**Background**
Our customers' robots lift smooth sheet metal, coated board and gently domed panels. They need a round vacuum suction cup, 80 mm across the lip with an M10 connection, which the robot's vacuum line empties and vents. We expect to sell 5,000 a year. We have lathes, mills, presses and a moulding room for rubbers and plastics. Outside firms cast, forge, extrude, plate, anodise and heat-treat for us.

**Goals**
- Break-away pull of 275 N from a smooth plate at -0.7 bar, and 148.5 N sideways at the lip.
- Payload of 14 kg, hanging at rest, with a safety factor of two.
- Working vacuum down to -0.95 bar.
- Lip gives 5 degrees each way to meet work that lies askew.
- Grips domes of 200 mm radius and larger.
- Nothing hard may touch the work.
- A worn cup is changed at the robot with one common spanner.

**Constraints**
- The existing holder has a flat face 24 mm across and an M10 x 1.5 female thread, usable to a depth of 9 mm from that face. An O-ring sits in a recess 14 mm across and 1.5 mm deep round the thread's mouth. Tightening torque is 5 N m.
- The holder's air passage is 5 mm; the cup may not be narrower.
- At most 45 mm from the holder's face to the free lip, because side load bends the holder.
- At most 60 g, since a gripper carries many cups.
- Indoors, dry, 5 to 45 °C, with constant rubbing on sheet.
- Works cost at most 15 euros.

The designer's answer:

**1. How much lip can be lost**

A full 80 mm circle at -0.7 bar gives 5,027 mm² × 0.07 MPa = 352 N. The target is 275 N, which needs a circle of 70.7 mm. A pull stretches the skirt and drags the lip inward, so the lip may lose at most 4.6 mm a side before it lets go. Stiffness therefore decides the rating.

The other loads follow:
- Payload: 14 kg × 9.81 × 2 = 275 N, the same pull.
- Side load: 148.5 N at the lip. With the lip 39 mm below the holder, that is 5.8 N m at the holder's face.
- Full vacuum: 5,027 × 0.095 = 478 N.

**2. One plain cone**

A bellows would find askew work easily, but its thin folds sway under side load. Each extra 10 mm of height also adds 1.5 N m at the holder. I choose a single cone, sloping 34 degrees outside and 21 degrees inside. The wall grows from 0.9 mm at the lip, which must bend to seal, to 7 mm at the neck, which must not stretch. The crown stands 10.5 mm above the lip plane. A 200 mm dome rises 4.0 mm into the free cup, so it is clear of the crown when the lip lands.

**3. Hard polyurethane for the skirt**

Soft silicone or nitrile follows rough work better, but stretches more under the pull. I take cross-linked polyurethane at 90 Shore A, which also stands the rubbing. No hot work is asked for, so a heat-resistant rubber would buy nothing. I estimate that the lip draws in to about 73 mm before break-away: 4,185 mm² × 0.07 MPa = 293 N. That is a thin margin and needs a pull test.

**4. Ribs that keep the air path open**

A smooth skirt would flatten onto the work and shut the outer area off from the port. Twelve long and twelve short ribs alternate every 15 degrees. The long ones are 4 mm wide and 1 mm high, and start 14 mm from the axis. There the twelve gaps total about 40 mm², against 24 mm² in the 5.5 mm bore. The short ones are 3 mm wide and start at 28 mm, where the gaps have widened. The ribs also press on the work and carry side load by friction.

From a radius of 23 mm the ribs fade out, so that they can't lever the lip off. They leave a smooth sealing band 6 mm wide.

**5. Holding rubber without squeezing it**

A clamped rubber neck would relax and loosen. Instead the cup is cast round a metal flange 28 mm across, wider than the 24.5 mm neck, so the pull passes from skirt to metal. The flange's top bears about 400 mm²: 0.7 MPa at 275 N, even if the bond fails. Six 3 mm holes let the polyurethane through and key it against turning. Under the flange lie 2 mm of polyurethane.

**6. Two turned pieces rather than one**

Flange and spanner flats could be one piece. But the flange is wider than the hexagon's corners, so that piece would start as thick round bar and need its flats milled. The cost aim decides for two pieces: a fitting from drawn 22 mm hexagon bar, whose flats come free, and a hollow retaining screw from round bar.

The mass limit decides the metal. Together they hold 8.0 cm³. In steel that is 63 g, over the limit before any rubber is added; in aluminium 6061-T6 it is 22 g.

**7. The joint inside**

The screw has an M10 x 1 thread with 10.7 mm of full thread, tightened to 5 N m. That gives about 5 / (0.2 × 0.010) = 2.5 kN. Its relief, 8.4 mm outside and 6.2 mm inside, has 25 mm² and sees 99 MPa.

The screw's collar seats on the end of the fitting's spigot, metal on metal, between 10.2 and 12.2 mm diameter. That seat opens at 2.5 kN × 2.59 mm = 6.5 N m; the side load brings 148.5 N × 20 mm = 3.0 N m. Anaerobic resin locks and seals the thread. The cup's 12.6 mm neck hole stretches over the 13 mm spigot as a second seal, and a 0.3 mm gap under the hexagon keeps rubber out of the clamped joint.

**8. The stud and its shoulder**

The stud is 8 mm long, to fit the holder's 9 mm, with 3.8 mm of full thread. The 5.5 mm bore leaves 1.25 mm of wall at the 8 mm relief. That section has 26.5 mm² and sees 94 MPa at 2.5 kN, against a yield near 240 MPa.

The hexagon's flat top, 21.8 mm across, seats on the holder round its O-ring. Between 14 and 21.8 mm the seat opens at 2.5 kN × 3.85 mm = 9.6 N m, above the 5.8 N m of side load. On a soft washer the relief would take that bending: 5.8 N m / 39 mm³ = 149 MPa, or 243 MPa in all. No soft washer may be used.

The hexagon is 14 mm high. The tapped hole and its drill point reach 12.1 mm into it, leaving 1.9 mm below the shoulder's plane.

**9. Making 20 a day**

- **Cup:** a weighed charge cures round the screw in a hot two-part mould. Injection moulding would be quicker, but 20 a day doesn't need it, and a gate would leave a scar to trim. Every face that the mould itself forms opens along the axis, and the pocket has 3 degrees of draft. The parting line lies on the lip's outer edge, away from the sealing band.
- **Fitting:** sawn from hexagon bar, turned at both ends, drilled, threaded, tapped and clear anodised. At this volume a forging or casting die would still leave all the threads and seats to machine.
- **Retaining screw:** turned, drilled and threaded, with its key socket broached. The 6.2 mm bore guides the broach. The head stays bare for the bond.

Nothing is bought in but bar, polyurethane, primer, resin, activator and the anodising. There is no hose or cable: air passes through the holder.

**10. Assembly and service**

1. Grit-blast and prime the screw's head, stand it in the mould, and cast and cure the cup round it.
2. Trim the rim; inspect lip and bond.
3. Degrease both threads. Put activator on the fitting's, since anodising slows the resin's cure, and resin on the screw's.
4. Hold the screw with a 6 mm key through the cup's 14 mm pocket. Screw the fitting on to 5 N m; the spigot's taper leads it into the neck.
5. Check that the bore is clear, then leak-test on a plate at -0.7 bar.

In service, a 22 mm spanner changes cup and fitting as one. The inner thread is never opened.

**11. Check against the brief**

| Target | Verdict |
|---|---|
| 80 mm lip | Met |
| 275 N pull; 14 kg at factor two | To be tested; estimate about 290 N |
| 148.5 N sideways | Metal joints hold; grip to be tested, as it needs friction of at least 148.5 / 352 = 0.42 |
| -0.95 bar | To be tested; flange pressure 478 / 400 = 1.2 MPa |
| 5 degrees of tilt | To be tested; the lip's edge must move 3.5 mm |
| 200 mm dome | Clears the free cup's crown; sealing and grip to be tested |
| Nothing hard on the work | Met: metal lies 2 mm behind the crown |
| One spanner | Met: 22 mm |
| Holder's thread, face and O-ring | Met |
| 5 mm air passage | Met: 5.5 mm at the narrowest |
| 45 mm reach | Met: 39 mm |
| 60 g | Met: about 51 g from the volumes, against a planning figure of 45 g |
| 5 to 45 °C, rubbing | Material suits; wear to be tested |
| 5,000 a year | Suits lathe work; one mould not shown to be enough: 20 a day leave 24 minutes a cup in an eight-hour shift, so the cure time must be settled or cavities added |
| 15 euros | Not costed; drawn hexagon bar and a simple mould serve it, but material, machine time and outside work must be added up before release |

I accept two weak spots. The hard lip wants smooth work. A worn cup takes its good fitting with it, the price of a joint that can't work loose. A third stays open: the pull margin is thin, and if the cup lets go below 275 N, the skirt must be thickened and tested again.

design.py (build123d, millimetres) builds the pieces and their assembly, and ends with product, the parts list, where each made piece names the folder of its shop programs. Its other words: bodies: what moves as one, the first standing still; joins: how the copies of a body hold; joints: a tree, each at 0 in the pose drawn; order: each copy with the way it comes from, and how far; show: about six seconds of the product at work; stands: false if it is held, hung or bolted down; mounted: what a wall, door or bench holds; flexes: a piece that bends as the hinge; part_of: the larger machine; in_place: wound, tied or threaded where it sits; carries: the load of its use; yearly: how many are made in a year; spec: the ratings, loads, sizes and flows of such a product; tools: tool points with their payload.

FILE: design.py
"""Vacuum suction cup, 80 mm: a ribbed polyurethane cone, cast onto a hollow screw that holds it under a hexagon M10 fitting."""
from math import radians, tan

from build123d import *


# Cup: heights count from the lip plane; its origin is the screw's seat, toward which it shrinks
SHORE_A = 90  # a softer skirt is dragged inward and lets go below the rated pull
LIP_D = 80
LIP_EDGE = 0.8
LIP_LAND = 0.4  # flat under the lip
HEX_Z = 25  # underside of the hexagon
NECK_GAP = 0.3  # under the hexagon, so that the screw seats on metal alone
SKIRT_SLOPE = 34
ROOF_SLOPE = 21  # underside: the wall grows from 0.9 at the lip to 7 at the neck
NECK_D = 24.5  # at its top; it flares through 28 into the skirt
NECK_FLARE = 15
NECK_BLEND = 8
NECK_HOLE_D = 12.6  # stretched over the spigot as a second seal, above the part that the pull loads
FLANGE_COVER = 2  # under the screw's flange: keeps metal off the work
POCKET_D = 14  # leaves the key socket free
POCKET_DRAFT = 3
SOFT_EDGE = 0.5  # radius at the mouths of hole and pocket

# Ribs under the skirt, long and short in turn; they run out into the smooth sealing band
RIB_PAIRS = 12
LONG_RIB_W = 4
LONG_RIB_FROM = 14  # radius of the inner end
SHORT_RIB_W = 3
SHORT_RIB_FROM = 28
RIB_FADE_FROM = 23  # a long run-out, so that the ribs can't lever the lip off the work
RIB_TO = 35
RIB_H = 1
RIB_EDGE = 0.3
RIB_ROOT = 0.5
RIB_SINK = 0.1  # the run-out ends just inside the skirt
RIB_TURN = -7.5

# Fitting: z = 0 is the underside of the hexagon
HEX_AF = 22  # DIN 475 spanner size
HEX_CORNERS = 25
HEX_H = 14
HEX_FACE_D = 21.8
HEX_CHAMFER = 30
HEX_TURN = -4.5
STUD_D = 10  # M10 x 1.5, ISO 261; 5 N m; the shoulder seats metal to metal round the holder's O-ring and takes the bending
STUD_PITCH = 1.5
STUD_L = 8  # a short port stud: its thread still bears more than its hollow relief
STUD_RELIEF_D = 8
STUD_RELIEF_R = 0.8
RELIEF_PITCHES = 2  # width of a thread's relief
TIP_PITCHES = 0.8  # chamfer at a thread's tip, to below its root
BORE_D = 5.5
SPIGOT_D = 13  # reaches into the neck; its end is the seat for the screw's collar
SPIGOT_L = 5
SPIGOT_ROOT = 0.5
SPIGOT_LEAD = 0.4  # lead-in for the neck, a side
SPIGOT_LEAD_L = 1.5  # leaves room at the hole's floor, so that the seat pinches nothing
TAP_DEPTH = 15  # from the spigot's end
TAP_DRILL_DEPTH = 16.5
TAP_MOUTH_D = 10.2  # lead-in for the screw
DRILL_POINT = 140

# Retaining screw, the cup's bonded insert: z = 0 is the collar's face on the spigot
SCREW_D = 10  # M10 x 1, ISO 261; 5 N m, locked and sealed for good
SCREW_PITCH = 1
SCREW_L = 13.5  # collar to tip; over one diameter of it is full thread
SCREW_RELIEF_D = 8.4  # DIN 76
SCREW_RELIEF_R = 0.6
COLLAR_D = 15
COLLAR_L = 5.5  # with the flange it takes the whole socket, clear of the thread's relief
COLLAR_ROOT = 1
FLANGE_D = 28  # wider than the neck, so that pull and shear go from the skirt straight into metal
FLANGE_H = 2
FLANGE_EDGE = 0.6  # rounded so that it can't cut the cup
KEY_HOLES = 6  # the polyurethane runs through them and keys the cup against turning
KEY_HOLE_D = 3
KEY_HOLE_PCD = 21
SOCKET_AF = 6.1  # for an ISO 2936 key of 6 mm
SOCKET_DEPTH = 6
SOCKET_MOUTH_D = 7.4  # lead-in for broach and key
SCREW_BORE_D = 6.2  # air passage and the broach's pilot

HOLDING_N = 275  # break-away from a smooth plate at -0.7 bar
SHEAR_N = 148.5
VACUUM_BAR = -0.95
PAYLOAD_KG = 14  # hanging at rest, safety factor 2
TILT = 5  # how far the skirt gives each way

HEX_DROP = (HEX_CORNERS - HEX_FACE_D) / 2 * tan(radians(HEX_CHAMFER))
FITTING_H = HEX_H + STUD_L
TAP_DRILL_D = SCREW_D - SCREW_PITCH
HEAD_H = COLLAR_L + FLANGE_H
CUP_H = HEX_Z - NECK_GAP
SEAT_Z = HEX_Z - SPIGOT_L
HEAD_Z = SEAT_Z - HEAD_H
CROWN_Z = HEAD_Z - FLANGE_COVER


def roof_z(r):
    """Height of the skirt's underside at the radius r."""
    return (LIP_D / 2 - LIP_LAND - r) * tan(radians(ROOF_SLOPE))


def rib_z(r):
    """Height of a rib's face at the radius r."""
    run_out = max(0, (r - RIB_FADE_FROM) / (RIB_TO - RIB_FADE_FROM))
    return roof_z(r) - RIB_H + run_out * (RIB_H + RIB_SINK)


def corners(sketch, *points):
    """The corners of a sketch at these points."""
    return [sketch.vertices().sort_by_distance((*point, 0))[0] for point in points]


def threaded_end(d, pitch, relief_d, shoulder, tip):
    """Outline (r, z) of a thread from shoulder to tip: its relief, and a 45 degree chamfer at each end."""
    step, lead = (d - relief_d) / 2, TIP_PITCHES * pitch
    start = shoulder + RELIEF_PITCHES * pitch
    return [(relief_d / 2, shoulder), (relief_d / 2, start - step), (d / 2, start), (d / 2, tip - lead), (d / 2 - lead, tip)]


def rib(start, width):
    """One rib along +X, rooted in the skirt."""
    face = [(r, rib_z(r)) for r in (start + RIB_H / 2, RIB_FADE_FROM, RIB_TO) if r > start]
    with BuildPart() as bar:
        with BuildSketch(Plane.XZ):
            Polygon((start, roof_z(start) + RIB_ROOT), *face, (RIB_TO, roof_z(RIB_TO) + 2 * RIB_ROOT), align=None)
        extrude(amount=width / 2, both=True)
        flanks = bar.faces().filter_by(Axis.Y).edges()
        fillet([e for e in flanks if e.center().Z < roof_z(e.center().X)], RIB_EDGE)
    return bar.part


def screw_head():
    """Collar and pierced flange of the retaining screw, which the cup is cast round."""
    rim_below, rim_above = (FLANGE_D / 2, -HEAD_H), (FLANGE_D / 2, -COLLAR_L)
    root, seat_edge = (COLLAR_D / 2, -COLLAR_L), (COLLAR_D / 2, 0)
    with BuildPart() as head:
        with BuildSketch(Plane.XZ) as outline:
            Polygon((0, -HEAD_H), rim_below, rim_above, root, seat_edge, (0, 0), align=None)
            fillet(corners(outline, rim_below, rim_above, seat_edge), FLANGE_EDGE)
            fillet(corners(outline, root), COLLAR_ROOT)
        revolve(axis=Axis.Z)
        with PolarLocations(KEY_HOLE_PCD / 2, KEY_HOLES):
            Hole(KEY_HOLE_D / 2)
    return head.part


def make_cup():
    skirt, flare = tan(radians(SKIRT_SLOPE)), tan(radians(NECK_FLARE))
    neck_h = (CUP_H - LIP_EDGE - (LIP_D - NECK_D) / 2 * skirt) / (1 - skirt * flare)
    neck_foot = (NECK_D / 2 + neck_h * flare, CUP_H - neck_h)
    hole_mouth = (NECK_HOLE_D / 2, CUP_H)
    pocket_mouth = (POCKET_D / 2 + FLANGE_COVER * tan(radians(POCKET_DRAFT)), CROWN_Z)
    crown_edge = (LIP_D / 2 - LIP_LAND - CROWN_Z / tan(radians(ROOF_SLOPE)), CROWN_Z)
    lip_centre = (0, 0, -SEAT_Z)
    long_rib, short_rib, head = rib(LONG_RIB_FROM, LONG_RIB_W), rib(SHORT_RIB_FROM, SHORT_RIB_W), screw_head()
    with BuildPart() as cup:
        # Lip, skirt and neck
        with BuildSketch(Plane.XZ.shift_origin(lip_centre)) as wall:
            Polygon((LIP_D / 2 - LIP_LAND, 0), (LIP_D / 2, 0), (LIP_D / 2, LIP_EDGE), neck_foot, (NECK_D / 2, CUP_H),
                    hole_mouth, (NECK_HOLE_D / 2, SEAT_Z), (POCKET_D / 2, HEAD_Z), pocket_mouth, crown_edge, align=None)
            fillet(corners(wall, neck_foot), NECK_BLEND)
            fillet(corners(wall, hole_mouth, pocket_mouth), SOFT_EDGE)
        revolve(axis=Axis.Z)
        # Room of the screw's head
        add(head, mode=Mode.SUBTRACT)
        # The ribs land on the work; air reaches the bore between them
        with Locations(lip_centre):
            with PolarLocations(0, RIB_PAIRS):
                add(long_rib)
            with PolarLocations(0, RIB_PAIRS, start_angle=180 / RIB_PAIRS):
                add(short_rib)
    return cup.part


def make_fitting():
    stud = threaded_end(STUD_D, STUD_PITCH, STUD_RELIEF_D, HEX_H, FITTING_H)
    spigot = [(SPIGOT_D / 2 - SPIGOT_LEAD, -SPIGOT_L), (SPIGOT_D / 2, SPIGOT_LEAD_L - SPIGOT_L), (SPIGOT_D / 2, 0)]
    length = SPIGOT_L + FITTING_H
    cone = (TAP_DRILL_D - BORE_D) / 2 / tan(radians(DRILL_POINT / 2))
    with BuildPart() as fitting:
        # Turned outline: spigot, chamfered body, mounting shoulder and stud
        with BuildSketch(Plane.XZ) as outline:
            Polygon((0, -SPIGOT_L), *spigot, (HEX_FACE_D / 2, 0), (HEX_CORNERS / 2, HEX_DROP), (HEX_CORNERS / 2, HEX_H - HEX_DROP),
                    (HEX_FACE_D / 2, HEX_H), *stud, (0, FITTING_H), align=None)
            fillet(corners(outline, stud[0]), STUD_RELIEF_R)
            fillet(corners(outline, spigot[-1]), SPIGOT_ROOT)
        revolve(axis=Axis.Z)
        # Spanner flats
        with BuildSketch(Plane.XY.offset(-SPIGOT_L)):
            RegularPolygon(HEX_AF / 2, 6, major_radius=False)
        extrude(amount=length, mode=Mode.INTERSECT)
        # Air bore, and below it the tapped hole for the retaining screw
        with BuildSketch(Plane.XZ):
            with Locations((0, -SPIGOT_L)):
                Polygon((0, 0), (TAP_MOUTH_D / 2, 0), (SCREW_D / 2, (TAP_MOUTH_D - SCREW_D) / 2), (SCREW_D / 2, TAP_DEPTH),
                        (TAP_DRILL_D / 2, TAP_DEPTH), (TAP_DRILL_D / 2, TAP_DRILL_DEPTH), (BORE_D / 2, TAP_DRILL_DEPTH + cone),
                        (BORE_D / 2, length), (0, length), align=None)
        revolve(axis=Axis.Z, mode=Mode.SUBTRACT)
    return fitting.part


def make_retaining_screw():
    # The whole piece lies inside the cup and the fitting
    thread = threaded_end(SCREW_D, SCREW_PITCH, SCREW_RELIEF_D, 0, SCREW_L)
    seat_r = SCREW_RELIEF_D / 2 + 2 * SCREW_RELIEF_R
    head_face = Plane(origin=(0, 0, -HEAD_H), x_dir=(1, 0, 0), z_dir=(0, 0, -1))
    head = screw_head()
    with BuildPart() as screw:
        add(head)
        # Threaded shank, rooted in the collar
        with BuildSketch(Plane.XZ) as outline:
            Polygon((0, -COLLAR_L), (seat_r, -COLLAR_L), (seat_r, 0), *thread, (0, SCREW_L), align=None)
            fillet(corners(outline, thread[0]), SCREW_RELIEF_R)
        revolve(axis=Axis.Z)
        # Air bore and key socket
        with Locations(head_face):
            CounterSinkHole(SCREW_BORE_D / 2, SOCKET_MOUTH_D / 2, counter_sink_angle=90)
        with BuildSketch(head_face):
            RegularPolygon(SOCKET_AF / 2, 6, major_radius=False)
        extrude(amount=-SOCKET_DEPTH, mode=Mode.SUBTRACT)
    return screw.part


if __name__ == "__main__":
    cup, fitting, retaining_screw = make_cup(), make_fitting(), make_retaining_screw()
    assembly = Compound(children=[
        Location((0, 0, SEAT_Z), (0, 0, RIB_TURN)) * cup,  # Cup-1
        Location((0, 0, HEX_Z), (0, 0, HEX_TURN)) * fitting,  # Fitting-1
        Location((0, 0, SEAT_Z), (0, 0, RIB_TURN)) * retaining_screw,  # Retaining screw-1
    ])

product = {
    "name": "Vacuum suction cup 80 mm, M10",
    "yearly": 5000,
    "part_of": "robot vacuum gripper",
    "pieces": {
        "Cup": {"folder": "cup", "material": "rubber", "finish": "#28110f plastic"},
        "Fitting": {"folder": "fitting", "material": "aluminium 6061-T6", "finish": "aluminium", "threads": [
            {"male": True, "d": STUD_D, "pitch": STUD_PITCH, "from": [0, 0, FITTING_H], "to": [0, 0, HEX_H + RELIEF_PITCHES * STUD_PITCH]},
            {"male": False, "d": SCREW_D, "pitch": SCREW_PITCH, "from": [0, 0, -SPIGOT_L], "to": [0, 0, TAP_DEPTH - SPIGOT_L]}]},
        "Retaining screw": {"folder": "retaining_screw", "material": "aluminium 6061-T6", "finish": "aluminium", "threads": [
            {"male": True, "d": SCREW_D, "pitch": SCREW_PITCH, "from": [0, 0, SCREW_L], "to": [0, 0, RELIEF_PITCHES * SCREW_PITCH]}]},
    },
    "bodies": {"fitting": ["Fitting-1", "Retaining screw-1"], "cup": ["Cup-1"]},
    # The cup cures onto the screw's primed head. "glue" is a high-strength anaerobic resin
    # that locks and seals the inner thread; the thread carries the load
    "joins": [["Cup-1", "Retaining screw-1", "overmould"], ["Retaining screw-1", "Fitting-1", "glue"]],
    "joints": [{"name": "tilt", "type": "hinge", "on": "fitting", "moves": "cup", "at": [0, 0, SEAT_Z], "axis": [0, 1, 0],
                "range": [-TILT, TILT], "flexes": "Cup-1"}],
    # The inner thread is never opened again: a worn cup is changed with its fitting, by a spanner on the hexagon
    "order": [
        {"put": ["Retaining screw-1"]},
        {"put": ["Cup-1"], "in_place": "poured"},  # round the screw, in the mould
        {"put": ["Fitting-1"], "from": [0, 0, 1], "travel": 20},
    ],
    "show": [{"move": {"tilt": TILT}, "seconds": 1.5}, {"move": {"tilt": -TILT}, "seconds": 3}, {"move": {"tilt": 0}, "seconds": 1.5}],
    "tools": [{"on": "Cup-1", "at": [0, 0, 0], "payload_kg": PAYLOAD_KG}],
    "carries": [{"on": ["Cup-1"], "newtons": HOLDING_N}],
    "stands": False,
    "mounted": ["Fitting-1"],
    "spec": {
        "size": [LIP_D, LIP_D, HEX_Z + FITTING_H],
        "grams": 45,
        "mates": [["Fitting-1", "M10"]],
        "loads": [{"on": "Cup-1", "newtons": SHEAR_N, "way": [1, 0, 0], "at": [0, 0, 0]}],
        "flows": [{"of": "air", "bar": VACUUM_BAR, "in": [0, 0, 2], "out": [0, 0, HEX_Z + FITTING_H - 1], "bore": BORE_D}],
    },
}
